Builders of lathe cells need a robot arm with a double gripper that stands beside the machine. It takes a raw blank from a table, lifts the finished part out of the chuck and loads the blank in one visit, so the door stays open only briefly. The builders bolt the arm to their own pedestal, connect it to a separate controller and sell the cell under their own name. They want it to arrive tested, to come off and go back without new teaching, and to leave room for their own tools and cables.

The arm works in coolant mist and chips, often unattended. A part must stay gripped if air or power fails. Operators change part size with hand tools.

The maker is a machining, gear-cutting and assembly shop. Tooling for the whole arm may cost €120,000, and two fitters with one crane assemble it.

| Need | Target |
|---|---|
| Volume | 200 a year |
| Payload, hand included | 20 kg |
| Reach to wrist centre | 1811 mm |
| Repeatability at tool face | 0.1 mm |
| Waist swing | at least 300° |
| Joint speed | at least 150°/s at waist, shoulder and elbow; 300°/s at the wrist |
| Workpieces | 30 to 180 mm diameter, 6 kg each, two at once |
| Grip on an oily part | twice its weight |
| Mass with hand, without controller | at most 290 kg |
| Pedestal | four M16 on a 300 mm square |
| Tool face | ISO 9409-1-63-4-M6 |
| Supply | three-phase 200 V, 1 kW on average; air at 6 bar |
| Protection | IP54 |
| Factory cost, arm and hand | at most €18,000 |

---

**What the reach and payload ask of the joints**

The links are 150 mm from waist to shoulder, 790 mm to the elbow, then 250 mm up and 835 mm forward to the wrist centre. Stretched out: 150 + 790 + √(250² + 835²) = 1811.6 mm.

The shoulder is worst with the arm level. I estimate 35 kg of upper arm at 0.4 m, 40 kg of elbow at 0.9 m, 19 kg of forearm at 1.35 m, 6 kg of wrist and flange at 1.68 m and the 20 kg payload at 1.86 m. That is 123 kg m × 9.81 = 1.21 kN m.

At the wrist, two 6 kg parts sit about 227 mm ahead of the bend axis: 12 × 9.81 × 0.227 = 27 N m. The hand adds about 8 N m.

**Choices that set the layout**

| Question | Chosen | Rejected, and why |
|---|---|---|
| Carrying two parts | Grippers in a 90° V; half a turn of the flange swaps them | One gripper needs two visits. Two parallel grippers need axes about 210 mm apart for 180 mm parts, and both parts then face the chuck |
| Upper arm | One beam beside the elbow | A fork needs a second bearing in line at each end. The beam's 95 mm offset costs only 85 × 9.81 × 0.095 = 79 N m of twist |
| Wrist motors | In the rolling forearm | Behind the elbow, nested drive shafts would fill the bore that the hand's five hoses and switch lead need. Two 1.7 kg motors forward cost the elbow about 21 N m |
| Shoulder balance | None | A spring unit adds cost, and the reducer just carries 1.21 kN m: 99% of its rating, on estimated masses |
| Part size | Fingers slide and clamp; jaws move 6 mm | Covering 30 to 180 mm by stroke alone needs 75 mm a jaw |

**Torque at each axis**

| Axis | Drive | Needed at rest | Rated / peak |
|---|---|---|---|
| J1 waist | 2 kW, 118.5:1 | no weight to hold | 800 / 2400 N m |
| J2 shoulder | 2.5 kW, 135:1 | 1210 N m | 1225 / 3060 N m |
| J3 elbow | 1 kW, 135:1 | about 410 N m | 490 / 1225 N m |
| J4 roll | 0.4 kW, 65.2:1 | 44 N m allowed | 76 / 160 N m |
| J5 bend | 0.4 kW, 67.5:1 | 44 N m allowed | 66 / 120 N m |
| J6 flange | 0.4 kW, 45:1 | 22 N m allowed | 33 / 55 N m |

At full stretch the shoulder has 3060 − 1210 = 1850 N m left for about 160 kg m², which starts it upward at 11.6 rad/s². The motor's torque falls near full speed, and lifting at 150°/s takes 1210 × 2.62 / 0.85 = 3.7 kW from a 2.5 kW motor. Its torque curve must allow that, or J2 needs a larger one; the time to 175°/s is to be tested.

J1 to J3 use bought cycloidal reducers, whose own bearings carry the links. The cost target decides J4: three spur stages from our own hobbing machine replace a fourth bought reducer. With their teeth honed and paired, they leave about 2.7 arcmin of play. The hypoid and bevel sets are bought, since they come lapped or ground as pairs.

Every motor has a brake. Brakes hold the arm while the lathe cuts, so waiting draws little from the 1 kW average.

**Iron below the shoulder, aluminium above**

The base doesn't move, so cheap, stiff grey iron suits it. The turret is ductile iron: its wall takes the peaks of waist and shoulder together, with an estimated 150 MPa at one corner. In iron with the same walls, the upper arm would weigh about 25 kg more. That would bring the shoulder to 1.3 kN m, over its rating. In A356 its hollow box, about 135 × 66 mm at the outer core hole with 14 mm walls, bears under 30 MPa at the shoulder's peak, against 165 MPa proof stress; fatigue is still to be worked out.

| Pieces | Material | Process at 200 a year |
|---|---|---|
| Base; turret | cast iron; ductile iron | sand casting, milled seats |
| Upper arm, elbow, forearm, wrist castings | aluminium A356 | sand casting with cores, milled |
| Four large covers | PC-ABS V0 | moulding; 3 mm wall, tapered sides |
| Spur gears, countershafts | 16MnCr5 | turned, hobbed, case-hardened, ground on their seats |
| Cable tube, J4 shaft, tool flange | steel C45 | turned; seal tracks on tube and flange ground |
| Brackets | structural steel S355 | laser-cut, some bent |
| Gripper bodies, finger arms, fingers | aluminium 7075-T6 | milled; bodies anodised |
| Jaws | 16MnCr5 | milled, hardened, ground |

Die casting would thin the walls, but its dies would use up the tooling money. Sand patterns allow large cored hollows; in return most seats carry 3 mm to machine off.

**Gripping oily parts**

A 60 mm piston with a 12 mm rod gives 0.6 × π/4 × (60² − 12²) = 1630 N. It moves 9 mm for the jaws' 6 mm, so each finger gets at most 1630 × 1.5 / 3 = 815 N. I count on 450 N after friction, still to be tested. With friction of 0.1 on oil, three fingers hold 135 N; twice a 6 kg part's weight is 118 N.

That isn't enough for all the arm can do: at full stretch the shoulder can start the wrist upward at 11.6 × 1.66 = 19.3 m/s², and a part hanging along its gripper's axis then needs 6 × (19.3 + 9.81) = 175 N and would be thrown. So with a part in hand, the controller must limit speed and acceleration to keep this pull within twice the part's weight; that isn't in the model yet. Upward that leaves 9.81 m/s², about half of what the shoulder can give. Before release, tests must show that oily parts also hold when the brakes stop the arm, and how much longer the cycle gets.

Each gripper valve has two coils and stays put without power. A check valve beside each gripper keeps the grip if a hose fails.

**Cables through turning joints**

An outside loop would wind round the base over 340°. Instead the bundle rises through a 50 mm tube on the waist axis, with the J1 motor offset by 82 mm. About 960 mm lies loose between clamps, so it twists 170 / 0.96 = 177° per metre. The harness then loops outside shoulder and elbow, clamped on both sides of each. Hoses for the hand pass the hollow J4 shaft and lie in one coil behind the wrist.

**Building and servicing it**

1. Base, cable tube and J1 reducer, then turret and motors.
2. J2 reducer, upper arm, and elbow with its reducer.
3. Forearm, J4 shaft and gears.
4. Wrist, built on a bench with shims setting its hypoid and bevel meshes.
5. Hand, harness and covers.

Threads in the base take lifting rings. Two reamed holes in the foot take pins, so a refitted arm keeps its taught points but for the pins' play: 0.03 mm over 407 mm gives 0.13 mm at full reach. Loading trials must show that the cell allows that, or the pins must fit closer. Each of the six gear rooms has a grease nipple and an outlet plug. The elbow has four M6 threads for the builders' equipment and a channel for their cables. Each arm's delivery test is still to be written.

**Check against the brief**

| Target | Verdict |
|---|---|
| Volume | Processes chosen for 200 a year; capacity to be tested |
| Payload | To be tested: the estimated masses leave 1% at the shoulder, with the payload's centre within 224 mm of the bend axis and 112 mm of the flange axis |
| Reach | Met: 1811 mm |
| Repeatability | To be tested: with J5 bent 90°, J4's play alone moves the tool face 0.08 mm. If J5's brings it past 0.1 mm, J4 needs a preloaded ring gear |
| Waist swing | Met: 340° |
| Speed | Rated 175°/s and 360°/s at the slowest; to be tested, above all at full stretch with full payload, since the motors must turn at about 4000 rpm, and J6's at 5025 rpm when J5 turns too. With a part in hand, the controller's limit can hold shoulder and elbow below 150°/s when both turn the same way |
| Workpieces | Met: fingers close to 24 mm and open to 202 mm; 12 kg of parts and about 6 kg of hand stay under 20 kg; a hex key resets the fingers |
| Oily grip | To be tested: 135 N against 118 N on the 450 N estimate; in motion only with the controller's limit |
| Grip after air or power failure | Provided for; to be tested |
| Mass | Met: about 106 kg of arm and hand, 49 kg of lower drives and 100 kg of base and turret make 255 kg |
| Pedestal and tool face | Met: four M16 holes on 300 mm; four M6 on a 63 mm circle |
| Supply | 200 V and 6 bar met; 1 kW average to be tested |
| IP54 | To be tested; the forearm's open hose window and the 1.5 mm gap at the front of its cover need seals first |
| Cost, tooling and labour | Not costed; quotes and fitters' hours must be summed before release; sand castings, the spur train and the missing balancer help to keep them low |

Limits, the first three still open:

- Stretched out with full payload, the shoulder runs at 99% of its rating. If the parts weigh more than estimated, J2 needs a larger reducer.
- With a part in hand, the arm stays below its rated speeds wherever the grip would not hold at them. Unless the builders agree, the piston must grow.
- J4's play lets a gripped part, 146 mm off axis, move about 0.1 mm when the load reverses.
- With this hand fitted, J5 bends only about 100° before the hand nears the forearm.
- Below about 80 mm diameter the operator must turn the fingers end for end.
- End stops must be renewed after a hit at speed.
- The harness is changed together with its junction block.

design.py (build123d, millimetres) builds the pieces and their assembly, and ends with product, the parts list, where each made piece names the folder of its shop programs. Part 1 of 6:

FILE: design.py
"""Six-axis machine-tending arm, 20 kg at 1811 mm, with two three-jaw air grippers set in a V."""

import math
from bisect import bisect
from collections import defaultdict, namedtuple
from functools import cache
from itertools import accumulate

from build123d import *


# ---------------------------------------------------------------- axes and pose
SHOULDER_HEIGHT, SHOULDER_OFFSET = 525, 150
UPPER_ARM, ELBOW_OFFSET, FOREARM, WRIST = 790, 250, 835, 100
J2_POSE, J3_POSE = 16, 2  # degrees forward of upright, and of square
GRIPPER_AHEAD, GRIPPER_APART, GRIPPER_TILT = 28, 46, 45

# The frame of each link: +x is the arm's left, -y its reach.
HOME = Location()
UPPER = Pos(0, -SHOULDER_OFFSET, SHOULDER_HEIGHT) * Rot(J2_POSE, 0, 0)
ELBOW = UPPER * Pos(0, 0, UPPER_ARM) * Rot(J3_POSE, 0, 0)
FORE = ELBOW * Pos(0, 0, ELBOW_OFFSET)
BEND = FORE * Pos(0, -FOREARM, 0)
HAND = BEND * Pos(0, -WRIST, 0)
GRIPPER_SEATS = [Rot(0, half, 0) * Pos(0, -GRIPPER_AHEAD, GRIPPER_APART) * Rot(GRIPPER_TILT, 0, 0) for half in (0, 180)]
GRIPPERS = [HAND * seat for seat in GRIPPER_SEATS]
J2_AXIS, J4_AXIS = (-SHOULDER_OFFSET, SHOULDER_HEIGHT), (0, ELBOW_OFFSET)

X, Y, Z = Vector(1, 0, 0), Vector(0, 1, 0), Vector(0, 0, 1)
STOCK = 3  # machining allowance on castings
DRAFT, COVER_WALL = 1, 3  # the degrees by which the moulded covers taper, and their wall
SHUT_OFF, COVER_FILLET = 3.5, 2  # the degrees by which their notches widen toward the rim, and the radius of their inside corners
LEAD = 0.5  # lead-in chamfer of bores and spigots
SHEET, SHEET_BEND = 5, 6  # steel brackets, and their inside radius
PRESS, SHRINK = 0.03, 0.08  # interference of pressed hubs and bushes, and of the ring gear and seal sleeves, which go on warm
PILOT_PLAY = 0.03  # on the pilots of the reducers and the J4 bearing, whose bores are gauged to H7
SHIM = 0.5  # the middle of a range in steps of 0.02, from which each mesh and preload is set
PITCH = {3: 0.5, 4: 0.7, 5: 0.8, 6: 1, 8: 1.25, 10: 1.5, 12: 1.75, 20: 1.5}
CLEAR = {3: 3.4, 4: 4.5, 5: 5.5, 6: 6.6, 8: 9, 10: 11, 16: 18}
HEAD = {3: 5.5, 4: 7, 5: 8.5, 6: 10, 8: 13, 10: 16}  # ISO 4762
SINK = {3: 6.5, 4: 8, 5: 10, 6: 11, 8: 15, 10: 18}  # counterbores
KEY = {11: (4, 4, 1.8), 12: (4, 4, 1.8), 15: (5, 5, 2.3), 17: (5, 5, 2.3), 19: (6, 6, 2.8), 24: (8, 7, 3.3), 64: (10, 6, 2.2)}  # DIN 6885: width, height, depth in the hub
DRILL_POINT = 140

# ---------------------------------------------------------------- features
# Holes: spots on the face, whose outward normal is way. kind: clear, blind, dot, flat, countersunk, tapped, reamed or bored.
# sink: (diameter, height) of a counterbore that rises from the spot.
Holes = namedtuple("Holes", "spots way d depth kind sink", defaults=("clear", None))
# Step: a round cut that rises from the point at, between the diameters core and d. kind: face, pocket, bore or spigot.
Step = namedtuple("Step", "at way d core rise kind")
# Flat: a cut that rises from level inside the outline corners.
Flat = namedtuple("Flat", "level way corners rise")


def polar(r, angle, centre=(0, 0)):
    return centre[0] + r * math.cos(math.radians(angle)), centre[1] + r * math.sin(math.radians(angle))


def circle(pcd, angles, centre=(0, 0), first=0):
    """Places on a bolt circle: at the given angles, or so many at even steps."""
    angles = [first + 360 * k / angles for k in range(angles)] if isinstance(angles, int) else angles
    return [polar(pcd / 2, a, centre) for a in angles]


def spot(axis, level, place=(0, 0)):
    """The point at level along an axis; place holds the other two of x, y, z."""
    u, v = place
    return Vector(level, u, v) if axis.X else Vector(u, level, v) if axis.Y else Vector(u, v, level)


def spots(axis, level, places):
    return [spot(axis, level, place) for place in places]


def facing(point, way, turn=0):
    """A place whose z looks along way. Its x is the first cross axis, turned toward the second."""
    first = spot(way, 0, polar(1, turn)) if sum(map(bool, way)) == 1 else X
    return Plane(origin=point, x_dir=first, z_dir=way).location


def across(axis, level):
    return Plane.YZ.offset(level) if axis.X else Plane.XZ.offset(-level) if axis.Y else Plane.XY.offset(level)


def oblong(u0, u1, v0, v1, r=0):
    return [(u0, v0, r), (u1, v0, r), (u1, v1, r), (u0, v1, r)]


def turned(corners, angle, centre=(0, 0)):
    return [(*polar(math.hypot(u, v), angle + math.degrees(math.atan2(v, u)), centre), *r) for u, v, *r in corners]


def flare(length):
    """How much the side of a moulded notch of that length opens toward the rim."""
    return length * math.tan(math.radians(SHUT_OFF))


def mirrored(half):
    """An outline that is symmetric about its first axis, from the half above it."""
    return half + [(c[0], -c[1], *c[2:]) for c in reversed(half) if c[1]]


def outline(plane, corners):
    """A sketch through corners (u, v) or (u, v, radius)."""
    with BuildSketch(plane) as sketch:
        Polygon(*[c[:2] for c in corners], align=None)
        for u, v, *r in corners:
            if r and r[0]:
                fillet(sketch.vertices().sort_by_distance((u, v, 0))[0], r[0])
    return sketch.sketch


def belt(plane, a, ra, b, rb):
    """A sketch of two circles and their outer tangents."""
    way = math.degrees(math.atan2(b[1] - a[1], b[0] - a[0]))
    lean = math.degrees(math.acos((ra - rb) / math.dist(a, b)))
    with BuildSketch(plane) as sketch:
        with BuildLine():
            ThreePointArc(polar(ra, way + lean, a), polar(ra, way + 180, a), polar(ra, way - lean, a))
            Line(polar(ra, way - lean, a), polar(rb, way - lean, b))
            ThreePointArc(polar(rb, way - lean, b), polar(rb, way, b), polar(rb, way + lean, b))
            Line(polar(rb, way + lean, b), polar(ra, way + lean, a))
        make_face()
    return sketch.sketch


def crescent(plane, radii, angles, centre=(0, 0)):
    """A sketch of a ring's sector."""
    with BuildSketch(plane) as sketch:
        with BuildLine():
            arcs = [ThreePointArc(*[polar(r, a, centre) for a in (angles[0], sum(angles) / 2, angles[1])]) for r in radii]
            for end in (0, 1):
                Line(arcs[0] @ end, arcs[1] @ end)
        make_face()
    return sketch.sketch


def bent(path, thick, radius):
    """The section of a bent sheet. path: its corners on the face that lies outside every bend; the metal is on the left."""
    ways = [(Vector(b) - Vector(a)).normalized() for a, b in zip(path, path[1:])]
    lefts = [Vector(-w.Y, w.X) for w in ways]
    shifts = [lefts[0], *[(a + b) / (1 + a.dot(b)) for a, b in zip(lefts, lefts[1:])], lefts[-1]]
    ends = lambda k, r: () if k in (0, len(path) - 1) else (r,)
    inner = [(*tuple(Vector(p) + s * thick)[:2], *ends(k, radius)) for k, (p, s) in enumerate(zip(path, shifts))]
    return [(*p, *ends(k, radius + thick)) for k, p in enumerate(path)] + inner[::-1]


def slab(axis, start, end, corners, draft=0, mode=Mode.ADD):
    """Extrudes an outline along an axis, from start to end."""
    extrude(outline(across(axis, start), corners), abs(end - start), dir=axis * math.copysign(1, end - start), taper=draft, mode=mode)


def turn(profile, axis=Z, centre=(0, 0), mode=Mode.ADD):
    """Revolves a profile of (radius, level) or (radius, level, fillet) about an axis."""
    origin, radial = spot(axis, 0, centre), spot(axis, 0, (1, 0))
    revolve(outline(Plane(origin, x_dir=radial, z_dir=radial.cross(axis)), profile), Axis(origin, axis), mode=mode)


def rod(d, start, end, axis=Z, centre=(0, 0), bore=0, mode=Mode.ADD):
    turn([(bore / 2, start), (d / 2, start), (d / 2, end), (bore / 2, end)], axis, centre, mode)


def chamfered(corners):
    """A turned profile, in which (radius, level, c) is a corner broken by c."""
    out = []
    for before, here, after in zip(corners[-1:] + corners[:-1], corners, corners[1:] + corners[:1]):
        if len(here) < 3:
            out.append(here)
            continue
        for other in (before, after):
            share = here[2] / math.dist(here[:2], other[:2])
            out.append((here[0] + (other[0] - here[0]) * share, here[1] + (other[1] - here[1]) * share))
    return out


def drilled_depth(holes):
    """How deep the drill's full diameter goes: three pitches past a blind thread."""
    return holes.depth + 3 * PITCH[holes.d] * (holes.kind == "tapped")


def pilot(d):
    """The drill before a reamer."""
    return round(d - 0.2, 1)


def countersink(screw):
    return round(2.24 * screw + 0.2, 1)  # ISO 10642, a tenth under the face


@cache
def cutter(cut):
    """The room that one hole or step takes, about z."""
    r = cut.d / 2
    if isinstance(cut, Step):
        core = cut.core / 2 * (cut.kind == "spigot")
        outer = [(r, cut.rise - LEAD), (r + LEAD, cut.rise)] if cut.kind == "bore" else [(r, cut.rise)]
        inner = [(core - LEAD, cut.rise), (core, cut.rise - LEAD)] if cut.kind == "spigot" else [(core, cut.rise)]
        profile = [(core, 0), (r, 0), *outer, *inner]
    else:
        top, floor = [(r, 0), (0, 0)], [(0, -cut.depth), (r, -cut.depth)]
        if cut.kind in ("tapped", "reamed"):
            core, deep = ((cut.d - PITCH[cut.d]) / 2, drilled_depth(cut)) if cut.kind == "tapped" else (pilot(cut.d) / 2, cut.depth + 1)
            floor = [(0, -deep - core / math.tan(math.radians(DRILL_POINT / 2))), (core, -deep), (core, -cut.depth), (r, -cut.depth)]
        if cut.kind == "dot":
            top, floor = [(r, 1), (0, 1)], [(0, -cut.depth), (r, r / math.tan(math.radians(59)) - cut.depth)]
        if cut.kind == "countersunk":
            mouth = countersink(int(cut.d)) / 2
            top = [(r, r - mouth), (mouth, 0), (0, 0)]
        if cut.sink:
            top = [(r, 0), (cut.sink[0] / 2, 0), (cut.sink[0] / 2, cut.sink[1]), (0, cut.sink[1])]
        profile = floor + top
    with BuildPart() as room:
        turn(profile)
    return room.part


def machine(*cuts):
    """Takes holes, steps and flats out of the piece that is being built."""
    for cut in cuts:
        if isinstance(cut, Flat):
            sense = sum(cut.way)
            slab(cut.way * sense, cut.level, cut.level + sense * cut.rise, cut.corners, mode=Mode.SUBTRACT)
            continue
        points, bare = ([cut.at], cut._replace(at=None, way=None)) if isinstance(cut, Step) else (cut.spots, cut._replace(spots=None, way=None))
        room = cutter(bare)
        with Locations(*[facing(point, cut.way) for point in points]):
            add(room, mode=Mode.SUBTRACT)


def seats(holes):
    """Where the heads of the screws in these holes bear."""
    return [facing(point - holes.way * (0.1 if holes.kind == "countersunk" else 0), holes.way) for point in holes.spots]


def threads(*patterns):
    return [{"male": False, "d": h.d, "pitch": PITCH[h.d], "from": p, "to": p - h.way * h.depth} for h in patterns if h.kind.startswith("tapped") for p in h.spots]


def zero_mark(point, way):
    """One of two dots that face each other when a joint stands at zero. They find the motor's turn, and its encoder does the rest."""
    return Holes([point], way, 2, 2, "dot")


def rim_mark(axis, level, radius, angle, centre=(0, 0)):
    return zero_mark(spot(axis, level, polar(radius, angle, centre)), spot(axis, 0, polar(1, angle)))


def port(point, way, length):
    """A grease way, with a thread for a nipple or plug at its mouth."""
    return [Holes([point], way, 5, length), Holes([point], way, 6, 8, "tapped")]


EARTH_BOSS, EARTH_THREAD = 16, 8


def earth_seat(at, way=X):
    """A bare face and a thread for an earth lug."""
    return [Step(at, way, EARTH_BOSS + 6, 0, STOCK + 1, "face"), Holes([at], way, 5, EARTH_THREAD, "tapped")]


def earth_boss(at, mode=Mode.ADD):
    """One that looks along x."""
    rod(EARTH_BOSS, at.X - 14, at.X + STOCK, X, (at.Y, at.Z), mode=mode)


def stud(d, length):
    return [{"male": True, "d": d, "pitch": PITCH[d], "from": [0, 0, 0], "to": [0, 0, -length]}]


def keyway(bore, start, end):
    width, _, depth = KEY[bore]
    slab(Z, start, end, oblong(0, bore / 2 + depth, -width / 2, width / 2), mode=Mode.SUBTRACT)


def key_floor(shaft):
    """How far from the axis a key lies: 0.1 of play stays over its back."""
    _, height, depth = KEY[shaft]
    return shaft / 2 + depth - 0.1 - height


def key_shape(shaft, middle, length, height, mode):
    with BuildSketch(Plane.YZ.offset(key_floor(shaft)), mode=Mode.PRIVATE) as sketch:
        with Locations((0, middle)):
            SlotOverall(length, KEY[shaft][0], rotation=90)
    extrude(sketch.sketch, height, dir=X, mode=mode)


# ---------------------------------------------------------------- gears
# Each tooth is so much thin: 0.04 a mesh, which leaves 2.7 arcmin at J4.
# The teeth are honed to size after hardening, and paired; the programs stop at the hob
PRESSURE_ANGLE, BACKLASH = 20, 0.02
Gear = namedtuple("Gear", "module teeth thin", defaults=(BACKLASH,))


def pitch_radius(gear):
    return gear.module * gear.teeth / 2


def tip_radius(gear):
    return pitch_radius(gear) + gear.module


def centres(a, b):
    return pitch_radius(a) + pitch_radius(b)


def flank(gear):
    """One involute flank from root to tip, as radius and angle from the tooth's middle."""
    involute = lambda a: math.tan(a) - a
    pitch, base = pitch_radius(gear), pitch_radius(gear) * math.cos(math.radians(PRESSURE_ANGLE))
    half = (math.pi * gear.module / 2 - gear.thin) / (2 * pitch) + involute(math.radians(PRESSURE_ANGLE))
    root = pitch - 1.25 * gear.module
    return [(r, math.degrees(half - involute(math.acos(min(base / r, 1))))) for r in (root, max(base, root), pitch, tip_radius(gear))]


@cache
def toothed(gear, level):
    """A spur gear's outline, with a tooth on +x."""
    root, start, pitch, tip = flank(gear)
    with BuildSketch(Plane.XY.offset(level)) as sketch:
        edges = []
        for k in range(gear.teeth):
            at = lambda point, side, step=0: polar(point[0], 360 * (k + step) / gear.teeth + side * point[1])
            for side in (-1, 1):
                edges.append(Edge.make_three_point_arc(at(start, side), at(pitch, side), at(tip, side)))
                if start != root:
                    edges.append(Edge.make_line(at(root, side), at(start, side)))
            edges.append(Edge.make_three_point_arc(at(tip, -1), at(tip, 0), at(tip, 1)))
            edges.append(Edge.make_three_point_arc(at(root, 1), at(root, 0, 0.5), at(root, -1, 1)))
        make_face(edges)
    return sketch.sketch


def cut_teeth(gear, start, end):
    """Cuts the tooth gaps out of a turned blank."""
    with BuildPart(mode=Mode.PRIVATE) as gaps:
        rod(2 * tip_radius(gear) + 2, start, end)
        extrude(toothed(gear, start), end - start, dir=Z, mode=Mode.SUBTRACT)
    add(gaps.part, mode=Mode.SUBTRACT)


# ---------------------------------------------------------------- sculpted bodies
def section(x, y0, y1, z0, z1, n, mid, slope):
    """The outline across X at x: y0 to y1 wide at height mid, z0 to z1 high. n: 2 an ellipse, 6 nearly square, above and below mid."""
    y, half, edges = (y0 + y1) / 2, (y1 - y0) / 2, []
    for high, power in zip((z1 - mid, z0 - mid), n):
        lean = min(slope * abs(high), 0.6 * half)
        turns = [k * math.pi / 400 for k in range(401)]
        rise = [abs(math.sin(t)) ** (2 / power) if 0 < k < 400 else 0 for k, t in enumerate(turns)]
        fine = [Vector(x, y + (half - lean * r) * math.copysign(abs(math.cos(t)) ** (2 / power), math.cos(t)), mid + high * r) for t, r in zip(turns, rise)]
        run = [0, *accumulate((b - a).length for a, b in zip(fine, fine[1:]))]
        marks = [(bisect(run, s := run[-1] * k / 12) - 1, s) for k in range(1, 12)]
        points = [fine[0], *(fine[i] + (fine[i + 1] - fine[i]) * ((s - run[i]) / (run[i + 1] - run[i])) for i, s in marks), fine[-1]]
        ways = [Vector(0, -lean, way * high).normalized() * (run[-1] / 12) for way in (1, -1)]
        edges.append(Edge.make_spline(points, ways, parameters=list(range(13)), scale=False))
    return Wire(edges)


def rounded(before, last, radius):
    """Rows that take the last one's place, and close the end with an edge of that radius."""
    rows = []
    for angle in range(0, 81, 10):
        back, edge = radius * (1 - math.sin(math.radians(angle))), radius * (1 - math.cos(math.radians(angle)))
        x, y0, y1, z0, z1 = (b + (a - b) * back / (last[0] - before[0]) for a, b in zip(before[:5], last[:5]))
        rows.append((x, y0 + edge, y1 - edge, z0 + edge, z1 - edge, *last[5:]))
    return rows


def even(rows, count=26):
    """Rows at even steps, on curves that pass through the given ones and never overshoot them."""
    flat = [(*r[:5], *r[5], r[6]) for r in rows]
    steps = [math.hypot(b[0] - a[0], max(abs(v - u) for u, v in zip(a[1:5], b[1:5]))) for a, b in zip(flat, flat[1:])]
    rates = [[(v - u) / h for u, v in zip(a, b)] for a, b, h in zip(flat, flat[1:], steps)]
    slopes = [rates[0], *([2 * p * q / (p + q) if p * q > 0 else 0 for p, q in zip(a, b)] for a, b in zip(rates, rates[1:])), rates[-1]]
    out = []
    for i in range(count):
        s, k = i * sum(steps) / (count - 1), 0
        while k < len(steps) - 1 and s > steps[k]:
            s, k = s - steps[k], k + 1
        t, h = s / steps[k], steps[k]
        r = [(1 + 2 * t) * (1 - t) ** 2 * a + t * (1 - t) ** 2 * h * p + t * t * (3 - 2 * t) * b + t * t * (t - 1) * h * q for a, b, p, q in zip(flat[k], flat[k + 1], slopes[k], slopes[k + 1])]
        out.append((*r[:5], (r[5], r[6]), r[7]))
    return out


def body(rows, wall=0.0, end=0, past=1.0, draft=1.5, at=Plane.XY):
    """A smooth solid along X through rows (x, y0, y1, z0, z1, n, mid). end: the edge radius that closes the last row.
    With wall it is the room inside, which runs past an open end."""
    if wall:
        slope = lambda k, i: (rows[min(k + 1, len(rows) - 1)][i] - rows[max(k - 1, 0)][i]) / (rows[min(k + 1, len(rows) - 1)][0] - rows[max(k - 1, 0)][0])
        rows = [(r[0], *(r[i] + wall * math.hypot(1, slope(k, i)) * (1 if i % 2 else -1) for i in range(1, 5)), *r[5:]) for k, r in enumerate(rows)]
        rows = [(rows[0][0] - past, *rows[0][1:]), *rows[1:-1], (rows[-1][0] + (-wall if end else past), *rows[-1][1:])]
    if end:
        rows = rows[:-1] + rounded(*rows[-2:], end - wall)
    return Solid.make_loft([at * section(*r, math.tan(math.radians(draft))) for r in even(rows)])


# ================================================================ bought parts
@cache
def make_cap_screw(d, length):
    with BuildPart() as screw:
        turn(chamfered([(0, -length), (d / 2, -length, min(0.12 * d, 0.6)), (d / 2, 0), (HEAD[d] / 2, 0), (HEAD[d] / 2, d, d / 12), (0, d)]))
        slab(Z, d, 0.45 * d, circle(0.92 * d, 6), mode=Mode.SUBTRACT)
    return screw.part


@cache
def make_button_screw(d, length):
    with BuildPart() as screw:
        turn(chamfered([(0, -length), (d / 2, -length, 0.12 * d), (d / 2, 0), (0.95 * d, 0), (0.95 * d, 0.08 * d), (0.86 * d, 0.22 * d), (0.66 * d, 0.42 * d), (0.4 * d, 0.55 * d), (0, 0.55 * d)]))
        slab(Z, 0.55 * d, 0.2 * d, circle(0.7 * d, 6), mode=Mode.SUBTRACT)
    return screw.part


@cache
def make_countersunk_screw(d, length):
    with BuildPart() as screw:
        turn(chamfered([(0, -length), (d / 2, -length, 0.1 * d), (d / 2, -0.62 * d), (1.12 * d, 0), (0, 0)]))
        slab(Z, 0, -0.44 * d, circle(0.7 * d, 6), mode=Mode.SUBTRACT)
    return screw.part


@cache
def make_set_screw(d, length):
    with BuildPart() as screw:
        turn(chamfered([(0, -length), (d / 2, -length, 0.12 * d), (d / 2, 0), (0, 0)]))
        slab(Z, 0, -0.4 * d, circle(0.58 * d, 6), mode=Mode.SUBTRACT)
    return screw.part


@cache
def make_dowel(d, length):
    with BuildPart() as dowel:
        turn(chamfered([(0, 0), (d / 2, 0, d / 10), (d / 2, length, d / 10), (0, length)]))
    return dowel.part


# Beside a pilot, a pin only clocks: its head is relieved along x, the way to the pilot, and bears on two lands
DiamondPin, DIAMOND_PLAY = namedtuple("DiamondPin", "d length shank land"), 0.03


@cache
def make_diamond_pin(size):
    r, head, land = size.d / 2, (size.d - DIAMOND_PLAY) / 2, size.land / 2
    with BuildPart() as pin:
        turn(chamfered([(0, 0), (r, 0, r / 5), (r, size.shank), (head, size.shank), (head, size.length, r / 5), (0, size.length)]))
        for side in (-1, 1):
            slab(Z, size.shank, size.length, [(side * u, v) for u, v in mirrored([(0.7 * r, 0), (land, math.sqrt(head ** 2 - land ** 2)), (land, size.d), (size.d, size.d)])], mode=Mode.SUBTRACT)
    return pin.part


@cache
def make_ring(bore, outside, width):
    with BuildPart() as ring:
        rod(outside, 0, width, bore=bore)
    return ring.part


@cache
def make_key(shaft, length):
    with BuildPart() as key:
        key_shape(shaft, 0, length, KEY[shaft][1], Mode.ADD)
    return key.part


@cache
def make_o_ring(bore, cord):
    with BuildPart() as ring:
        Torus((bore + cord) / 2, cord / 2)
    return ring.part


GROOVE_DEPTH, GROOVE_WIDTH = 0.8, 1.35  # of an O-ring's cord


def o_ring_groove(ring, level, sense=-1):
    """The groove of a face seal, sunk from level toward sense."""
    bore, cord = ring
    rod(bore + cord + GROOVE_WIDTH * cord, level, level + sense * GROOVE_DEPTH * cord, bore=bore + cord - GROOVE_WIDTH * cord, mode=Mode.SUBTRACT)


def in_groove(ring, level, sense=-1):
    return Pos(0, 0, level + sense * GROOVE_DEPTH * ring[1] / 2)


@cache
def make_lip_seal(shaft, outside, width):
    r, rim, skin = shaft / 2, outside / 2, min(1.2, width / 4)
    with BuildPart() as seal:
        turn([(rim, 0), (rim, width), (r + skin / 2, width), (r, width / 3), (r, width / 3 - skin / 2), (r + skin, width / 3 - skin / 2), (r + skin * 1.3, width - skin), (rim - skin, width - skin), (rim - skin, 0)])
    return seal.part


BEARINGS = {"6001": (12, 28, 8), "30203": (17, 40, 13.25), "NA4902": (15, 28, 13), "6812": (60, 78, 10)}


@cache
def make_bearing_ring(name, inner):
    bore, outside, width = BEARINGS[name]
    split, rim = bore / 2 + 0.16 * (outside - bore), outside / 2 - (outside - bore) / 10
    with BuildPart() as ring:
        if name == "30203":  # the cup's back is z = 0, the cone's is the top
            race = lambda z, play=0: (split + 0.23 * z + play, z)
            turn([(bore / 2, 1.25), race(1.25), race(11), (split, 11), (split, width), (bore / 2, width)] if inner else [race(0, 0.03), (outside / 2, 0), (outside / 2, 11), race(11, 0.03)])
        elif name == "6812":  # its balls keep the floating outer ring in place
            race = [(split + 0.05 * (not inner) + r, z) for r, z in ((0, 0), (0, width / 2 - 2), (2, width / 2), (0, width / 2 + 2), (0, width))]
            side = (bore if inner else outside) / 2
            turn([(side, 0), *race, (side, width)])
        elif inner:
            rod(2 * split, 0, width, bore=bore)
        else:
            turn([(split + 0.05, 0.3), (rim, 0.3), (rim, 0), (outside / 2, 0), (outside / 2, width), (rim, width), (rim, width - 0.3), (split + 0.05, width - 0.3)])
    return ring.part


# Crossed-roller bearings of the CRBD series, in the type with plain holes through both rings. J5's is ordered with two dowel holes
Roller = namedtuple("Roller", "name bore split outside width inner_pcd outer_pcd count screw sunk dowel grams")
J4_BEARING = Roller("CRBD 08022 B", 80, 122, 165, 22, 97, 148, 10, 5, 0, 0, 2610)
J5_BEARING = Roller("CRBD 03515 B", 35, 62, 95, 15, 45, 83, 8, 4, 4.4, 5, 620)
J6_BEARING = Roller("CRBD 05515 B", 55, 84, 120, 15, 65, 105, 8, 5, 0, 0, 1000)


def roller_dowels(bearing):
    return circle(bearing.inner_pcd, 2 * bool(bearing.dowel), first=90)


def roller_holes(bearing, pcd, centre=(0, 0)):
    return circle(pcd, bearing.count, centre, first=180 / bearing.count)


@cache
def make_roller_ring(bearing, inner):
    middle, split = bearing.width / 2, bearing.split / 2 + 0.1 * (not inner)
    race = [(split, 0), (split, middle - 3), (split + 3, middle), (split, middle + 3), (split, bearing.width)]
    side = (bearing.bore if inner else bearing.outside) / 2
    sunk = 0 if inner else bearing.sunk
    with BuildPart() as ring:
        turn(chamfered([(side, 0, LEAD), *race, (side, bearing.width, LEAD)]))
        places = roller_holes(bearing, bearing.inner_pcd if inner else bearing.outer_pcd)
        machine(Holes(spots(Z, bearing.width - sunk, places), Z, CLEAR[bearing.screw], bearing.width - sunk, sink=(SINK[bearing.screw], sunk) if sunk else None))
        if inner and bearing.dowel:
            machine(Holes(spots(Z, bearing.width, roller_dowels(bearing)), Z, bearing.dowel, bearing.width))
    return ring.part


# AC servo motors: the flange's face is z = 0 and the shaft points up
Motor = namedtuple("Motor", "name side pcd screw spigot stator brake encoder shaft reach draw o_ring grams")
J1_MOTOR = Motor("AC servo motor 200 V 2 kW 8 Nm with thermal protector, 24 V brake, absolute encoder and keyed plugs", 100, 115, 6, 80, 120, 38, 32, 19, 40, 6, (85, 2), 7400)
J2_MOTOR = Motor("AC servo motor 200 V 2.5 kW 12 Nm with thermal protector, 24 V brake, absolute encoder and keyed plugs", 130, 145, 8, 110, 115, 42, 33, 24, 45, 8, (115, 2), 14000)
J3_MOTOR = Motor("AC servo motor 200 V 1 kW 4.6 Nm with thermal protector, 24 V brake, absolute encoder and keyed plugs", 100, 115, 6, 80, 84, 38, 32, 19, 40, 6, (85, 2), 5300)
WRIST_MOTOR = Motor("AC servo motor 200 V 0.4 kW 1.3 Nm with thermal protector, 24 V brake, absolute encoder and keyed plugs", 60, 70, 4, 50, 75, 30, 25, 11, 26, 4, (53, 1.5), 1700)
MOTOR_FLANGE, MOTOR_SPIGOT, MOTOR_COLLAR, PLUG = 12, 3, 4, 14
MOTOR_SHARES = {"motor": 0.58, "rotor": 0.2, "brake": 0.17, "encoder": 0.05}


def motor_screws(motor, centre=(0, 0), turned=0):
    return circle(motor.pcd, 4, centre, first=45 + turned)


def motor_holes(motor):
    return Holes(spots(Z, -MOTOR_FLANGE, motor_screws(motor)), -Z, CLEAR[motor.screw], MOTOR_FLANGE)


def shaft_hole(motor):
    return Holes([Vector(0, 0, motor.reach)], Z, motor.draw, 2.5 * motor.draw, "tapped")


def power_plug(motor):
    """Where the lead of winding and brake leaves; it points away from the flange."""
    return Vector(motor.side / 2 + PLUG / 2, 0, -MOTOR_FLANGE - 34)


def encoder_plug(motor):
    return Vector(0.35 * motor.side + PLUG, 0, -motor.stator - motor.brake - motor.encoder / 2)


@cache
def make_motor(motor):
    half, corner = motor.side / 2, motor.pcd / 2 - 0.9 * motor.screw - 1
    flat = corner * math.sqrt(2) - half
    with BuildPart() as case:
        slab(Z, 0, -MOTOR_FLANGE, oblong(-half, half, -half, half, motor.screw))
        slab(Z, -MOTOR_FLANGE, -motor.stator, mirrored([(half, flat), (flat, half), (-flat, half), (-half, flat)]))
        turn(chamfered([(0, 0), (motor.spigot / 2, 0), (motor.spigot / 2, MOTOR_SPIGOT, LEAD), (0, MOTOR_SPIGOT)]))
        slab(X, half, half + PLUG, oblong(-10, 10, power_plug(motor).Z, -MOTOR_FLANGE - 4, 3))
        rod(motor.shaft + 0.1, MOTOR_SPIGOT, -motor.stator, mode=Mode.SUBTRACT)
        rod(half + 1, -MOTOR_FLANGE - 2, -motor.stator + 8, mode=Mode.SUBTRACT)
        o_ring_groove(motor.o_ring, 0)
        machine(motor_holes(motor))
    return case.part


@cache
def make_rotor(motor):
    brake, encoder = -motor.stator - motor.brake / 2, -motor.stator - motor.brake - 10
    key = motor.reach - MOTOR_COLLAR - 5
    with BuildPart() as rotor:
        turn(chamfered([(0, encoder), (motor.shaft / 2, encoder), (motor.shaft / 2, motor.reach, LEAD), (0, motor.reach)]))
        rod(motor.shaft + 4, MOTOR_SPIGOT + 0.2, MOTOR_COLLAR)
        rod(motor.side / 2, -MOTOR_FLANGE - 2.1, -motor.stator + 8.1)  # magnets
        rod(0.7 * motor.side, brake - 2, brake + 2)  # brake disc
        rod(0.5 * motor.side, encoder, encoder + 1.5)  # code disc
        key_shape(motor.shaft, motor.reach - 2 - key / 2, key, KEY[motor.shaft][1], Mode.ADD)
        machine(shaft_hole(motor))
    return rotor.part


@cache
def make_brake(motor):
    middle = -motor.stator - motor.brake / 2
    with BuildPart() as brake:
        rod(0.92 * motor.side, -motor.stator, -motor.stator - motor.brake, bore=motor.shaft + 1)
        rod(0.7 * motor.side + 1, middle - 2.2, middle + 2.2, mode=Mode.SUBTRACT)
    return brake.part


@cache
def make_encoder(motor):
    top, r, plug = -motor.stator - motor.brake, 0.35 * motor.side, encoder_plug(motor)
    with BuildPart() as encoder:
        turn([(r - 3, top), (r, top), (r, top - motor.encoder, 4), (0, top - motor.encoder), (0, top - 14), (r - 3, top - 14)])
        rod(13, r - 2, plug.X, X, (0, plug.Z))
    return encoder.part


# Cycloidal reducers with their own angular-contact pair and lip seal: the output's face is z = 0, the case lies below
# J1's is of the RV-120C size: J2's peak tilts its bearing with 3400 Nm.
Reducer = namedtuple("Reducer", "name outside pilot nose flange length case_pcd case_screw sunk output carrier bore output_pcd output_holes dowel case_ring output_ring ratio grams")
J1_REDUCER = Reducer("hollow cycloidal reducer 250 mm 1176 Nm i 36.75, main bearing for 3920 Nm", 250, 216, 7, (7, 37), 68, 232, 8, 9, 212, 196, 80.2, 176, (20, 50, 80, 150, 180, 210, 278, 290), 115, (218, 1.5), (146, 2), 36.75, (4900, 12600, 2000))
J2_REDUCER = Reducer("cycloidal reducer 250 mm 1225 Nm i 135", 250, 196, 6, (16, 46), 68, 226, 10, 11, 170, 170, 40.2, 140, tuple(range(15, 360, 30)), 0, (203, 2), (156, 2), 135, (7100, 11500, 500))
J3_REDUCER = Reducer("cycloidal reducer 190 mm 490 Nm i 135", 190, 156, 5, (14, 32), 62, 174, 8, 0, 132, 132, 32.2, 104, tuple(22.5 + 45 * k for k in range(8)), 0, (159, 1.5), (120, 2), 135, (3200, 6200, 560))
CASE_SCREWS, OUTPUT_SCREW, OUTPUT_DOWEL, OUTPUT_THREAD = 12, 10, DiamondPin(10, 24, 12, 2), 20
REDUCER_PARTS = ("case", "output", "input")
J1_WHEEL, J1_PINION = Gear(2, 63), Gear(2, 19, 0.12)  # the pinion's teeth are thinner, since two pilots and both sides of the turret set this mesh
J1_GEAR_FACE, J1_WHEEL_BORE = (18, 36), 62  # above the output's face


def case_screws(reducer, centre=(0, 0)):
    return circle(reducer.case_pcd, CASE_SCREWS, centre, first=180 / CASE_SCREWS)


def case_holes(reducer):
    seat = reducer.flange[0] + reducer.sunk
    sink = (HEAD[reducer.case_screw] + 1, reducer.sunk) if reducer.sunk else None
    return Holes(spots(Z, -seat, case_screws(reducer)), Z, CLEAR[reducer.case_screw], reducer.flange[1] - seat, sink=sink)


def output_holes(reducer):
    return Holes(spots(Z, 0, circle(reducer.output_pcd, reducer.output_holes)), Z, OUTPUT_SCREW, OUTPUT_THREAD, "tapped")


def output_dowel(reducer, centre=(0, 0)):
    return circle(reducer.output_pcd, [reducer.dowel], centre)


def carrier_race(reducer, play=0):
    r = reducer.carrier / 2 + play
    return [(r, -reducer.nose + 0.5 * (not play)), (r, -26), (r + 4, -30), (r + 4, -reducer.length + 16), (r, -reducer.length + 12), (r, -reducer.length)]


@cache
def make_reducer_case(reducer):
    r, pilot, (top, seat) = reducer.outside / 2, reducer.pilot / 2, reducer.flange
    nose = [(pilot, -top), (pilot, -reducer.nose, 1)] if top > reducer.nose else []
    with BuildPart() as case:
        turn(chamfered([*carrier_race(reducer, 0.1), (pilot, -reducer.length, 1), (pilot, -seat), (r, -seat, 1), (r, -top, 1.5), *nose]))
        o_ring_groove(reducer.case_ring, -seat, 1)
        machine(case_holes(reducer))
    return case.part


@cache
def make_reducer_output(reducer):
    r, bore = reducer.output / 2, reducer.bore / 2
    lip = [(r, -reducer.nose + 0.5)] if reducer.output > reducer.carrier else []
    with BuildPart() as output:
        turn(chamfered([(bore, 0), (r, 0, 1), *lip, *carrier_race(reducer), (bore, -reducer.length), (bore, -22.1), (bore + 3, -22.1), (bore + 3, -13.9), (bore, -13.9)]))
        o_ring_groove(reducer.output_ring, 0)
        machine(output_holes(reducer), Holes(spots(Z, 0, output_dowel(reducer)), Z, OUTPUT_DOWEL.d, OUTPUT_DOWEL.shank, "reamed"))
    return output.part


@cache
def make_centre_gear():
    sleeve = J1_REDUCER.bore - 0.2
    with BuildPart() as gear:
        extrude(toothed(J1_WHEEL, J1_GEAR_FACE[0]), J1_GEAR_FACE[1] - J1_GEAR_FACE[0], dir=Z)
        rod(sleeve, -30, J1_GEAR_FACE[0])
        rod(sleeve + 6, -22, -14)
        rod(J1_WHEEL_BORE, -30, J1_GEAR_FACE[1], mode=Mode.SUBTRACT)
    return gear.part


INPUT_END, INPUT_GAP = 10, 5  # from the output's face to the input gear, and from that to the motor's flange


@cache
def make_input_gear(reducer, motor, flange):
    """flange: how far the motor's flange lies behind the output's face."""
    d, tip = reducer.bore - 0.2, -flange + motor.reach
    with BuildPart() as gear:
        turn(chamfered([(0, -flange + INPUT_GAP), (d / 2, -flange + INPUT_GAP, 1), (d / 2, -22), (d / 2 + 3, -22), (d / 2 + 3, -14), (d / 2, -14), (d / 2, -INPUT_END, 1), (0, -INPUT_END)]))
        machine(Step(Vector(0, 0, tip), -Z, motor.shaft, 0, motor.reach - INPUT_GAP, "bore"))
        machine(Holes([Vector(0, 0, tip + DRAW_GRIP)], Z, CLEAR[motor.draw], DRAW_GRIP, sink=(SINK[motor.draw], -tip - DRAW_GRIP)))
        keyway(motor.shaft, -flange + INPUT_GAP, tip)
    return gear.part


DRAW_GRIP = 18
# Stops: a steel pin in a rubber sleeve. They lie 0.75 to 2.5 degrees past the controller's limits, and are renewed after a hit at speed.
Buffer = namedtuple("Buffer", "d height stud length")
J1_BUFFER, J2_BUFFER, J2_BUMPER, J3_BUFFER = Buffer(32, 24, 20, 45), Buffer(28, 24, 20, 24), Buffer(14, 8, 6, 10), Buffer(24, 15, 12, 18)


def make_buffer(size):
    with BuildPart() as buffer:
        turn([(0, -size.length), (size.stud / 2, -size.length), (size.stud / 2, 0), (size.d / 2, 0), (size.d / 2, size.height, 3), (0, size.height)])
    return buffer.part


def buffer_hole(size, at, way):
    return Holes([at], way, size.stud, size.length + 2, "tapped")


@cache
def make_screw_in(thread, length, d, height, bore=0, hexagon=True):
    """A connector, air fitting or plug with a threaded neck and a collar for the spanner."""
    with BuildPart() as part:
        turn(chamfered([(0, -length), (thread / 2, -length, 0.5), (thread / 2, 0), (0.43 * d, 0), (0.43 * d, height, 0.5), (0, height)]))
        if hexagon:
            slab(Z, 0, 0.35 * height, circle(d * 1.02, 6))
        if bore:
            rod(bore, height, height * 0.25, mode=Mode.SUBTRACT)
            rod(min(bore, thread) / 2, height, -length, mode=Mode.SUBTRACT)
    return part.part


LUG_THICK, LUG_END, LUG_BARREL, LOCK_WASHER = 0.8, 16, 4.4, (5.3, 10, 0.6)


def make_lug():
    """A ring terminal for M5; its barrel lies along x."""
    with BuildPart() as lug:
        extrude(belt(Plane.XY, (0, 0), 5, (9, 0), 2), LUG_THICK)
        rod(LUG_BARREL, 8, LUG_END, X, (0, LUG_BARREL / 2 + 0.1))
        rod(LOCK_WASHER[0], 0, LUG_THICK, mode=Mode.SUBTRACT)
    return lug.part


def make_cable_bush(hole, bore, wall, leads=()):
    """Its collar lies on z = 0 and its sleeve reaches through the wall. With leads, a diaphragm shuts it round each of them."""
    with BuildPart() as bush:
        turn([(bore / 2, 1.5, 0.8), (hole / 2 + 2, 1.5), (hole / 2 + 2, 0), (hole / 2, 0), (hole / 2, -wall - 1), (bore / 2, -wall - 1, 0.8)])
        if leads:
            rod(hole, 0, -2)
            machine(*[Holes([Vector(u, v, 0)], Z, d, 2) for u, v, d in leads])
    return bush.part


@cache
def make_block(length, width, height, screw, apart, r=3):
    """A bought unit in a plain case, which stands on z = 0 and is held by two screws."""
    with BuildPart() as block:
        slab(Z, 0, height, oblong(-length / 2, length / 2, -width / 2, width / 2, r))
        machine(Holes(spots(Z, height, [(-apart / 2, 0), (apart / 2, 0)]), Z, CLEAR[screw], height))
    return block.part


HARNESS = 25  # its leads and hose pack to 21 inside its sleeve
CLAMP_SIZE = (50, 30, 36, 6, 33)  # DIN 3015-1, group 3: length, width, height, screw, screws apart


def make_hose_clamp(size, d):
    """Its two halves are drawn as the screws have closed them on a sleeve"""
    with BuildPart() as clamp:
        add(make_block(*size))
        rod(d, -size[1], size[1], Y, (0, size[2] / 2), mode=Mode.SUBTRACT)
    return clamp.part


Socket = namedtuple("Socket", "at way d")
SOCKET_COLLAR = 7


def socket_mouth(socket):
    """Where a lead leaves its plug, and its direction."""
    return (*(socket.at + socket.way * SOCKET_COLLAR), *socket.way)


def with_sockets(size, seat, sockets):
    """A block that stands on a foot at each screw, with a keyed round socket and its insert for each lead."""
    with BuildPart() as block:
        add(seat * make_block(*size))
        with Locations(seat):
            Box(size[4] - 4 * size[3], size[1], 2, mode=Mode.SUBTRACT)
        for socket in sockets:
            with BuildSketch(Plane(facing(socket.at, socket.way))):
                Circle(socket.d / 2)
                Circle(socket.d / 2 - 1, mode=Mode.SUBTRACT)
                with Locations((socket.d / 2 - 1, 0)):
                    Rectangle(1, 1.5)
            extrude(amount=SOCKET_COLLAR)
            with Locations(facing(socket.at, socket.way)):
                Cylinder(socket.d / 2 - 2.5, SOCKET_COLLAR - 2, align=(Align.CENTER, Align.CENTER, Align.MIN))
    return block.part


# A lip seal's track on a shaft. The wheel that grinds it runs out on a small step.
Track, RUN_OUT = namedtuple("Track", "d start end"), 0.15


def sleeve_profile(seat, seal, start, end):
    """A lip seal's track; its lead-in is at the end."""
    bore = (seat - SHRINK) / 2
    return chamfered([(bore, start, 0.3), (seal[0] / 2, start, 0.3), (seal[0] / 2, end, 0.8), (bore, end, 0.3)])


def seal_sleeve(size):
    with BuildPart() as sleeve:
        turn(sleeve_profile(*size))
    return sleeve.part


# ================================================================ base and J1
FOOT, FOOT_HEIGHT, ANCHORS, ANCHOR = 343, 25, 300, 16  # four M16 on a 300 mm square
BASE_WALL, BASE_HALF, BASE_SHOULDER, BASE_TOP, COLLAR = 10, 170, 258, 303, 292
BASE_BACK, BASE_BACK_HALF, BASE_BACK_SILL, BASE_BACK_TOP = 295, 128, 30, 128  # the cable room behind the foot
NICHE, NICHE_TOP = 38, 150  # room for a spanner at each anchor
BASE_BROW, BROW_ANGLE = 142, 64  # the front edge is bevelled to let the upper arm hang down past it
HOOD_HALF, HOOD_FOOT, HOOD_TOP, HOOD_BACK, HOOD_CLEAR = 128, 150, 356, 168, 266
J1_FACE = BASE_TOP + J1_REDUCER.flange[1]
TUBE_SEAT, TUBE_FLANGE, TUBE, TUBE_BORE, TUBE_TOP, TUBE_PCD = 255, 90, 58, 50, 400, 76
TUBE_FLANGE_THICK, TUBE_FOOT, BASE_FLOOR = 6, 245, 243
J1_BUFFER_AT, J1_MARK_ANGLE = (0, 150), 101
J1_BUFFER_BOSS = 3 * J1_BUFFER.stud  # it runs down the hood's back, and backs the stop pin's thread against the dog's outward push
J1_INLET, J1_INLET_BOSS = Vector(-162, 0, 266), 20  # grease enters under the reducer and leaves at the top of the gear room
PANEL, PANEL_THICK, PANEL_MIDDLE, PANEL_WINDOW = (236, 88), 8, 78, (200, 54)
PANEL_SCREWS = [(u, v) for u in (-108, 0, 108) for v in (-34.5, 34.5)]
HARNESS_IN, AIR_IN, EARTH, CELL_BOX = (-36, 7.5), (-10, -21), (-59, -19), (75, 0)
# One modular industrial connector of size 24 B takes all leads: flange, cut-out and screws
SOCKET_FLANGE, SOCKET_CUTOUT, SOCKET_SCREWS, SOCKET_HEIGHT, SOCKET_FOOT = (140, 43), (112, 35), (130, 32), 29, 4
SOCKET_MODULES = (4, 4, 20, 20, 25, 25)  # poles of the module in each slot; that of 20 fills two
SOCKET_HOLES = [(u * SOCKET_SCREWS[0] / 2, v * SOCKET_SCREWS[1] / 2) for u in (-1, 1) for v in (-1, 1)]
CELL_BOX_SIZE = (76, 50, 34, 4, 64)
BASE_EARTH = Vector(-148, 60, 14)  # on a boss inside the wall
FOOT_DOWEL, FOOT_DOWELS = (10, 15), [(side * 158, side * 128) for side in (1, -1)]  # H7, for a round and a diamond pin in the bed, so that a refitted arm keeps its taught points
# The folded arm is lifted by four swivel rings or two fork brackets, on M12 threads in the side walls
LIFT_PAD, LIFT_THREAD, LIFT_PADS = 36, (12, 24), [(y, 120) for y in (-90, 90)]
LIFT_RIB, LIFT_RIB_FACE = 30, 145  # inside the wall, a rib ties each of their bosses to the foot, and feeds it as the iron freezes
# What passes through J1, by its place in the bundle and its diameter
J1_WAYS = {"earth": (-16, -11, 3), "J1 power": (13, 10, 9), "J2 power": (4, -15, 9), "J1 encoder": (16, -3, 5), "J2 encoder": (-8, -16, 5), "harness": (-7, 6, HARNESS)}
# One clamp holds the bundle on the base's sill and one on the turret's wall. It lies loose between them, in the tube and in a coil under it: 960 mm, or 177 degrees a metre at J1's limits.
BUNDLE_SEAT, BUNDLE_CAP, BUNDLE_CLAMP, BUNDLE_SCREWS = 32, 23, (64, 24), 54  # from the bundle's middle to the clamp's seat and top; its length and width; its screws apart
SILL_CLAMP_AT, SILL_UNDER = Vector(HARNESS_IN[0], 190, BASE_BACK_SILL + BASE_WALL - 2 + BUNDLE_SEAT), BASE_BACK_SILL - 2
BUNDLE_THREADS = Holes(spots(X, 0, circle(BUNDLE_SCREWS, 2)), -X, 5, 18, "tapped")
SILL_HOLES = Holes(spots(Z, SILL_UNDER, circle(BUNDLE_SCREWS, 2, (SILL_CLAMP_AT.X, SILL_CLAMP_AT.Y))), -Z, CLEAR[5], BASE_WALL)

BASE_CUTS = {
    "under": [
        Flat(0, -Z, oblong(-180, 180, -180, 180, 12), STOCK + 1),
        Holes(spots(Z, 0, circle(ANCHORS * math.sqrt(2), 4, first=45)), -Z, CLEAR[ANCHOR], FOOT_HEIGHT),
        Holes(spots(Z, 0, FOOT_DOWELS), -Z, *FOOT_DOWEL, "reamed"),
        *earth_seat(BASE_EARTH, -Z),
        SILL_HOLES,
    ],
    **{name: [*[Step(spot(X, way.X * FOOT / 2, at), way, LIFT_PAD + 6, 0, STOCK + 1, "face") for at in LIFT_PADS], Holes(spots(X, way.X * FOOT / 2, LIFT_PADS), way, *LIFT_THREAD, "tapped")]
       for name, way in (("left", X), ("right", -X))},
    "top": [
        Step(spot(Z, BASE_TOP), Z, HOOD_CLEAR - 4, J1_REDUCER.pilot - 10, STOCK + 1, "face"),
        Step(spot(Z, J1_FACE - J1_REDUCER.length - 3), Z, J1_REDUCER.pilot + PILOT_PLAY, J1_REDUCER.pilot - 2 * STOCK, J1_REDUCER.length + 3 - J1_REDUCER.flange[1], "bore"),
        Step(spot(Z, TUBE_SEAT), Z, TUBE_FLANGE + 6, TUBE - 2 * STOCK, STOCK, "pocket"),
        Step(spot(Z, BASE_FLOOR), Z, TUBE, TUBE - 2 * STOCK, TUBE_SEAT - BASE_FLOOR, "bore"),
        Step(spot(Z, HOOD_TOP, J1_BUFFER_AT), Z, J1_BUFFER.d + 8, 0, STOCK + 1, "face"),
        Holes(spots(Z, BASE_TOP, case_screws(J1_REDUCER)), Z, J1_REDUCER.case_screw, 16, "tapped"),
        Holes(spots(Z, TUBE_SEAT, circle(TUBE_PCD, 4, first=45)), Z, 5, TUBE_SEAT - BASE_FLOOR, "tapped through"),
        buffer_hole(J1_BUFFER, spot(Z, HOOD_TOP, J1_BUFFER_AT), Z),
    ],
    "jig": [
        Holes(spots(Y, BASE_BACK, [(u, v + PANEL_MIDDLE) for u, v in PANEL_SCREWS]), Y, 5, BASE_WALL + 6, "tapped through"),
        zero_mark(spot(Z, HOOD_TOP + STOCK, polar(HOOD_CLEAR / 2 + 8, J1_MARK_ANGLE)), Z),
        *port(J1_INLET, -X, -J1_INLET.X - J1_REDUCER.pilot / 2 + STOCK + 1),
    ],
}

def base_shell(wall):
    """The base's box, which falls toward the back; with wall, the room inside it."""
    half, back, front = BASE_HALF - wall, BASE_BACK + STOCK + 1 - 1.5 * wall, 16 - wall / 2
    with BuildPart() as shell:
        plan = [(half, -half, front), (half, 160, 60), (BASE_BACK_HALF + 1 - wall, back, front), (wall - BASE_BACK_HALF - 1, back, front), (-half, 160, 60), (-half, -half, front)]
        slab(Z, -STOCK, BASE_SHOULDER + 10, plan, draft=1)
        sill = BASE_BACK_SILL + wall - 2
        side = [(-200, -STOCK), (BASE_HALF - wall, -STOCK), (BASE_HALF - wall, sill), (BASE_BACK + 10, sill), (BASE_BACK + 10, BASE_BACK_TOP - 7 - 1.2 * wall), (60 - wall / 2, BASE_SHOULDER - 1.2 * wall, 80), (-200, BASE_SHOULDER - 1.2 * wall)]
        slab(X, -200, 200, side, mode=Mode.INTERSECT)
        if not wall:
            crest = [e for e in shell.edges() if e.bounding_box().min.Z > BASE_BACK_TOP - 10 and max(abs(e.center().X), -e.center().Y) > 120 and e.bounding_box().size.Z < 100 and e.center().Y < BASE_BACK - 20]
            fillet(crest, 8)
        brow = (wall / 2 - BASE_BROW, BASE_SHOULDER - 1.2 * wall)
        slab(X, -200, 200, [polar(10, BROW_ANGLE, brow), (-200, brow[1] + 10), polar(-70, BROW_ANGLE, brow)], mode=Mode.SUBTRACT)
        for u in (-1, 1):
            for v in (-1, 1):
                at = ANCHORS / 2 - NICHE + 14 - wall
                corners = [(u * at, v * at, 20 + wall), (u * 200, v * at), (u * 200, v * (at + NICHE + 16 + 2 * wall)), (u * at, v * (at + NICHE + 16 + 2 * wall), 20 + wall)]
                slab(Z, -STOCK, NICHE_TOP + wall, corners, mode=Mode.SUBTRACT)
    return shell.part


@cache
def base_room():
    pilot = J1_REDUCER.pilot / 2 - STOCK
    with BuildPart() as room:
        add(base_shell(BASE_WALL))
        rod(COLLAR - 2 * BASE_WALL - 4, 120, BASE_FLOOR)
        slab(Y, BASE_BACK - 30, BASE_BACK + 10, oblong(-PANEL_WINDOW[0] / 2, PANEL_WINDOW[0] / 2, PANEL_MIDDLE - PANEL_WINDOW[1] / 2, PANEL_MIDDLE + PANEL_WINDOW[1] / 2, 10))
        turn([(0, BASE_FLOOR - 1), (TUBE / 2 - STOCK, BASE_FLOOR - 1), (TUBE / 2 - STOCK, TUBE_SEAT + STOCK), (pilot, TUBE_SEAT + STOCK, 6), (pilot, BASE_TOP + 10), (0, BASE_TOP + 10)])
        extrude(belt(across(Z, BASE_EARTH.Z - STOCK), (BASE_EARTH.X, BASE_EARTH.Y), EARTH_BOSS / 2, (BASE_WALL / 2 - BASE_HALF, BASE_EARTH.Y), EARTH_BOSS / 2 + 2), 22, dir=Z, mode=Mode.SUBTRACT)
        for side in (-1, 1):
            for at in LIFT_PADS:
                turn([(0, side * BASE_HALF), (LIFT_PAD / 2, side * BASE_HALF), (LIFT_PAD / 2 - 3, side * (FOOT / 2 - LIFT_THREAD[1] - 12), 4), (0, side * (FOOT / 2 - LIFT_THREAD[1] - 12))], X, at, Mode.SUBTRACT)
                slab(X, side * BASE_HALF, side * LIFT_RIB_FACE, oblong(at[0] - LIFT_RIB / 2, at[0] + LIFT_RIB / 2, -2 * STOCK, at[1]), draft=3, mode=Mode.SUBTRACT)
    return room.part


@cache
def base_solid():
    with BuildPart() as base:
        add(base_shell(0))
        slab(Y, BASE_BACK, BASE_BACK + 10, oblong(-140, 140, 18, 140), mode=Mode.SUBTRACT)  # seat of the connector plate, cast flat against a core
        slab(Z, -STOCK, FOOT_HEIGHT, oblong(-FOOT / 2, FOOT / 2, -FOOT / 2, FOOT / 2, 20), draft=2)
        with BuildPart(mode=Mode.PRIVATE) as hood:
            slab(Y, 50, HOOD_BACK, [(HOOD_HALF + 6, HOOD_FOOT), (HOOD_HALF - 2, 290, 70), (45, HOOD_TOP + STOCK, 40), (-45, HOOD_TOP + STOCK, 40), (2 - HOOD_HALF, 290, 70), (-HOOD_HALF - 6, HOOD_FOOT)])
            rod(2 * HOOD_BACK + 8, 140, HOOD_TOP + 10, mode=Mode.INTERSECT)
            rod(J1_BUFFER_BOSS, HOOD_FOOT, HOOD_TOP + STOCK, Z, J1_BUFFER_AT)
            turn([(0, 140), (HOOD_CLEAR / 2, 140), (HOOD_CLEAR / 2, BASE_TOP), (HOOD_CLEAR / 2 + 2, HOOD_TOP + 10), (0, HOOD_TOP + 10)], mode=Mode.SUBTRACT)
        add(hood.part)
        turn([(0, 170), (COLLAR / 2 + 14, 170), (COLLAR / 2 + 13, BASE_SHOULDER + 1), (COLLAR / 2 + 1, BASE_SHOULDER + 9, 10), (COLLAR / 2, BASE_TOP - 11, 6), (HOOD_CLEAR / 2 - 4, BASE_TOP + STOCK), (0, BASE_TOP + STOCK)])
        slab(X, -100, -BASE_HALF + 4, oblong(-104, -34, BASE_SHOULDER - 6, 294, 5), draft=2)  # a pad and its lip
        slab(X, -100, -BASE_HALF + 2, oblong(-109, -29, 286, 295, 3))
        rod(J1_INLET_BOSS, -COLLAR / 2 + 6, J1_INLET.X, X, (J1_INLET.Y, J1_INLET.Z))
        for side in (-1, 1):
            for at in LIFT_PADS:
                rod(LIFT_PAD, side * (BASE_HALF - BASE_WALL), side * (FOOT / 2 + STOCK), X, at)
    return base.part


def hollowed(solid, room, *cuts):
    """A casting or moulding: its outer shape, less its hollows, less what is machined."""
    with BuildPart() as piece:
        add(solid)
        add(room, mode=Mode.SUBTRACT)
        machine(*cuts)
    return piece.part


def all_of(sides):
    return [cut for side in sides.values() for cut in side]


def make_base():
    return hollowed(base_solid(), base_room(), *all_of(BASE_CUTS))


PANEL_HOLES = [
    Holes(spots(Z, PANEL_THICK, PANEL_SCREWS), Z, CLEAR[5], PANEL_THICK),
    Holes(spots(Z, PANEL_THICK, [(HARNESS_IN[0] + u, HARNESS_IN[1] + v) for u, v in SOCKET_HOLES]), Z, 4, PANEL_THICK, "tapped through"),
    Holes([spot(Z, PANEL_THICK, AIR_IN)], Z, 10, PANEL_THICK, "tapped through"),
    Holes([spot(Z, PANEL_THICK, EARTH)], Z, 5, PANEL_THICK, "tapped through"),
    Holes(spots(Z, PANEL_THICK, circle(CELL_BOX_SIZE[4], 2, CELL_BOX)), Z, CELL_BOX_SIZE[3], PANEL_THICK, "tapped through"),
    Holes([spot(Z, PANEL_THICK, CELL_BOX)], Z, 8, PANEL_THICK),
]
PANEL_OUTLINE = oblong(-PANEL[0] / 2, PANEL[0] / 2, -PANEL[1] / 2, PANEL[1] / 2, 6)


def about(middle, size, r=0):
    return oblong(middle[0] - size[0] / 2, middle[0] + size[0] / 2, middle[1] - size[1] / 2, middle[1] + size[1] / 2, r)


PANEL_CUTOUT = about(HARNESS_IN, SOCKET_CUTOUT, 2)


def make_connector_plate():
    with BuildPart() as plate:
        slab(Z, 0, PANEL_THICK, PANEL_OUTLINE)
        slab(Z, 0, PANEL_THICK, PANEL_CUTOUT, mode=Mode.SUBTRACT)
        machine(*PANEL_HOLES)
    return plate.part


def module_at(slot):
    return (slot - (len(SOCKET_MODULES) - 1) / 2) * 15


def make_harness_socket():
    long, wide = SOCKET_CUTOUT
    with BuildPart() as socket:
        slab(Z, 0, SOCKET_FOOT, about((0, 0), SOCKET_FLANGE, 4))
        slab(Z, SOCKET_FOOT, SOCKET_HEIGHT, about((0, 0), (long + 8, SOCKET_FLANGE[1]), 4))
        slab(Z, 10, SOCKET_HEIGHT, about((0, 0), SOCKET_CUTOUT, 2), mode=Mode.SUBTRACT)
        for slot in range(len(SOCKET_MODULES)):
            slab(Z, -PANEL_THICK - 2, SOCKET_HEIGHT - 6, about((module_at(slot), 0), (14.6, wide - 1)))
        machine(Holes(spots(Z, SOCKET_FOOT, SOCKET_HOLES), Z, CLEAR[4], SOCKET_FOOT))
    return socket.part


TUBE_TRACK = Track(TUBE, TUBE_TOP - 25, TUBE_TOP)  # hardened and plunge-ground for the J1 seal
TUBE_PROFILE = chamfered([
    (TUBE_BORE / 2, TUBE_FOOT, 1.5), (TUBE / 2 - 0.02, TUBE_FOOT, LEAD), (TUBE / 2 - 0.02, TUBE_SEAT), (TUBE_FLANGE / 2, TUBE_SEAT, LEAD),
    (TUBE_FLANGE / 2, TUBE_SEAT + TUBE_FLANGE_THICK, LEAD), (TUBE / 2 + RUN_OUT, TUBE_SEAT + TUBE_FLANGE_THICK), (TUBE / 2 + RUN_OUT, TUBE_TRACK.start), (TUBE / 2, TUBE_TRACK.start),
    (TUBE / 2, TUBE_TOP, 1), (TUBE_BORE / 2, TUBE_TOP, 1.5)])
TUBE_HOLES = Holes(spots(Z, TUBE_SEAT + TUBE_FLANGE_THICK, circle(TUBE_PCD, 4, first=45)), Z, CLEAR[5], TUBE_FLANGE_THICK)


def make_cable_tube():
    with BuildPart() as tube:
        turn(TUBE_PROFILE)
        machine(TUBE_HOLES)
    return tube.part


def make_bundle_clamp():
    """The bundle runs along z. Two screws come through the wall behind the seat, and draw the cap down on a rubber insert"""
    long, wide = BUNDLE_CLAMP
    with BuildPart() as clamp:
        slab(Z, -wide / 2, wide / 2, [(-BUNDLE_SEAT, -long / 2), (BUNDLE_CAP, -long / 2, 3), (BUNDLE_CAP, long / 2, 3), (-BUNDLE_SEAT, long / 2)])
        machine(*[Holes([Vector(x, y, wide / 2)], Z, d, wide) for x, y, d in J1_WAYS.values()])
        machine(BUNDLE_THREADS._replace(kind="flat", sink=(CLEAR[5], BUNDLE_SEAT)))
    return clamp.part


# Motor pinions: z = 0 is the motor's flange. The teeth stand at the far end of a hub.
Pinion = namedtuple("Pinion", "gear bore hub start teeth end")
J1_PINION_SIZE = Pinion(J1_PINION, J1_MOTOR.shaft, 31, MOTOR_COLLAR, 27, 46)
WRIST_PINION_SIZE = Pinion(Gear(1, 24), WRIST_MOTOR.shaft, 20, MOTOR_COLLAR, 15, 27)


def pinion_profile(size):
    r, tip = size.bore / 2, tip_radius(size.gear)
    return chamfered([(r, size.start, 0.3), (size.hub / 2, size.start, LEAD), (size.hub / 2, size.teeth), (tip, size.teeth), (tip, size.end), (r, size.end, 0.3)])


def pinion(size):
    with BuildPart() as gear:
        turn(pinion_profile(size))
        cut_teeth(size.gear, size.teeth, size.end)
        keyway(size.bore, size.start, size.end)
    return gear.part


def make_j1_pinion():
    return pinion(J1_PINION_SIZE)
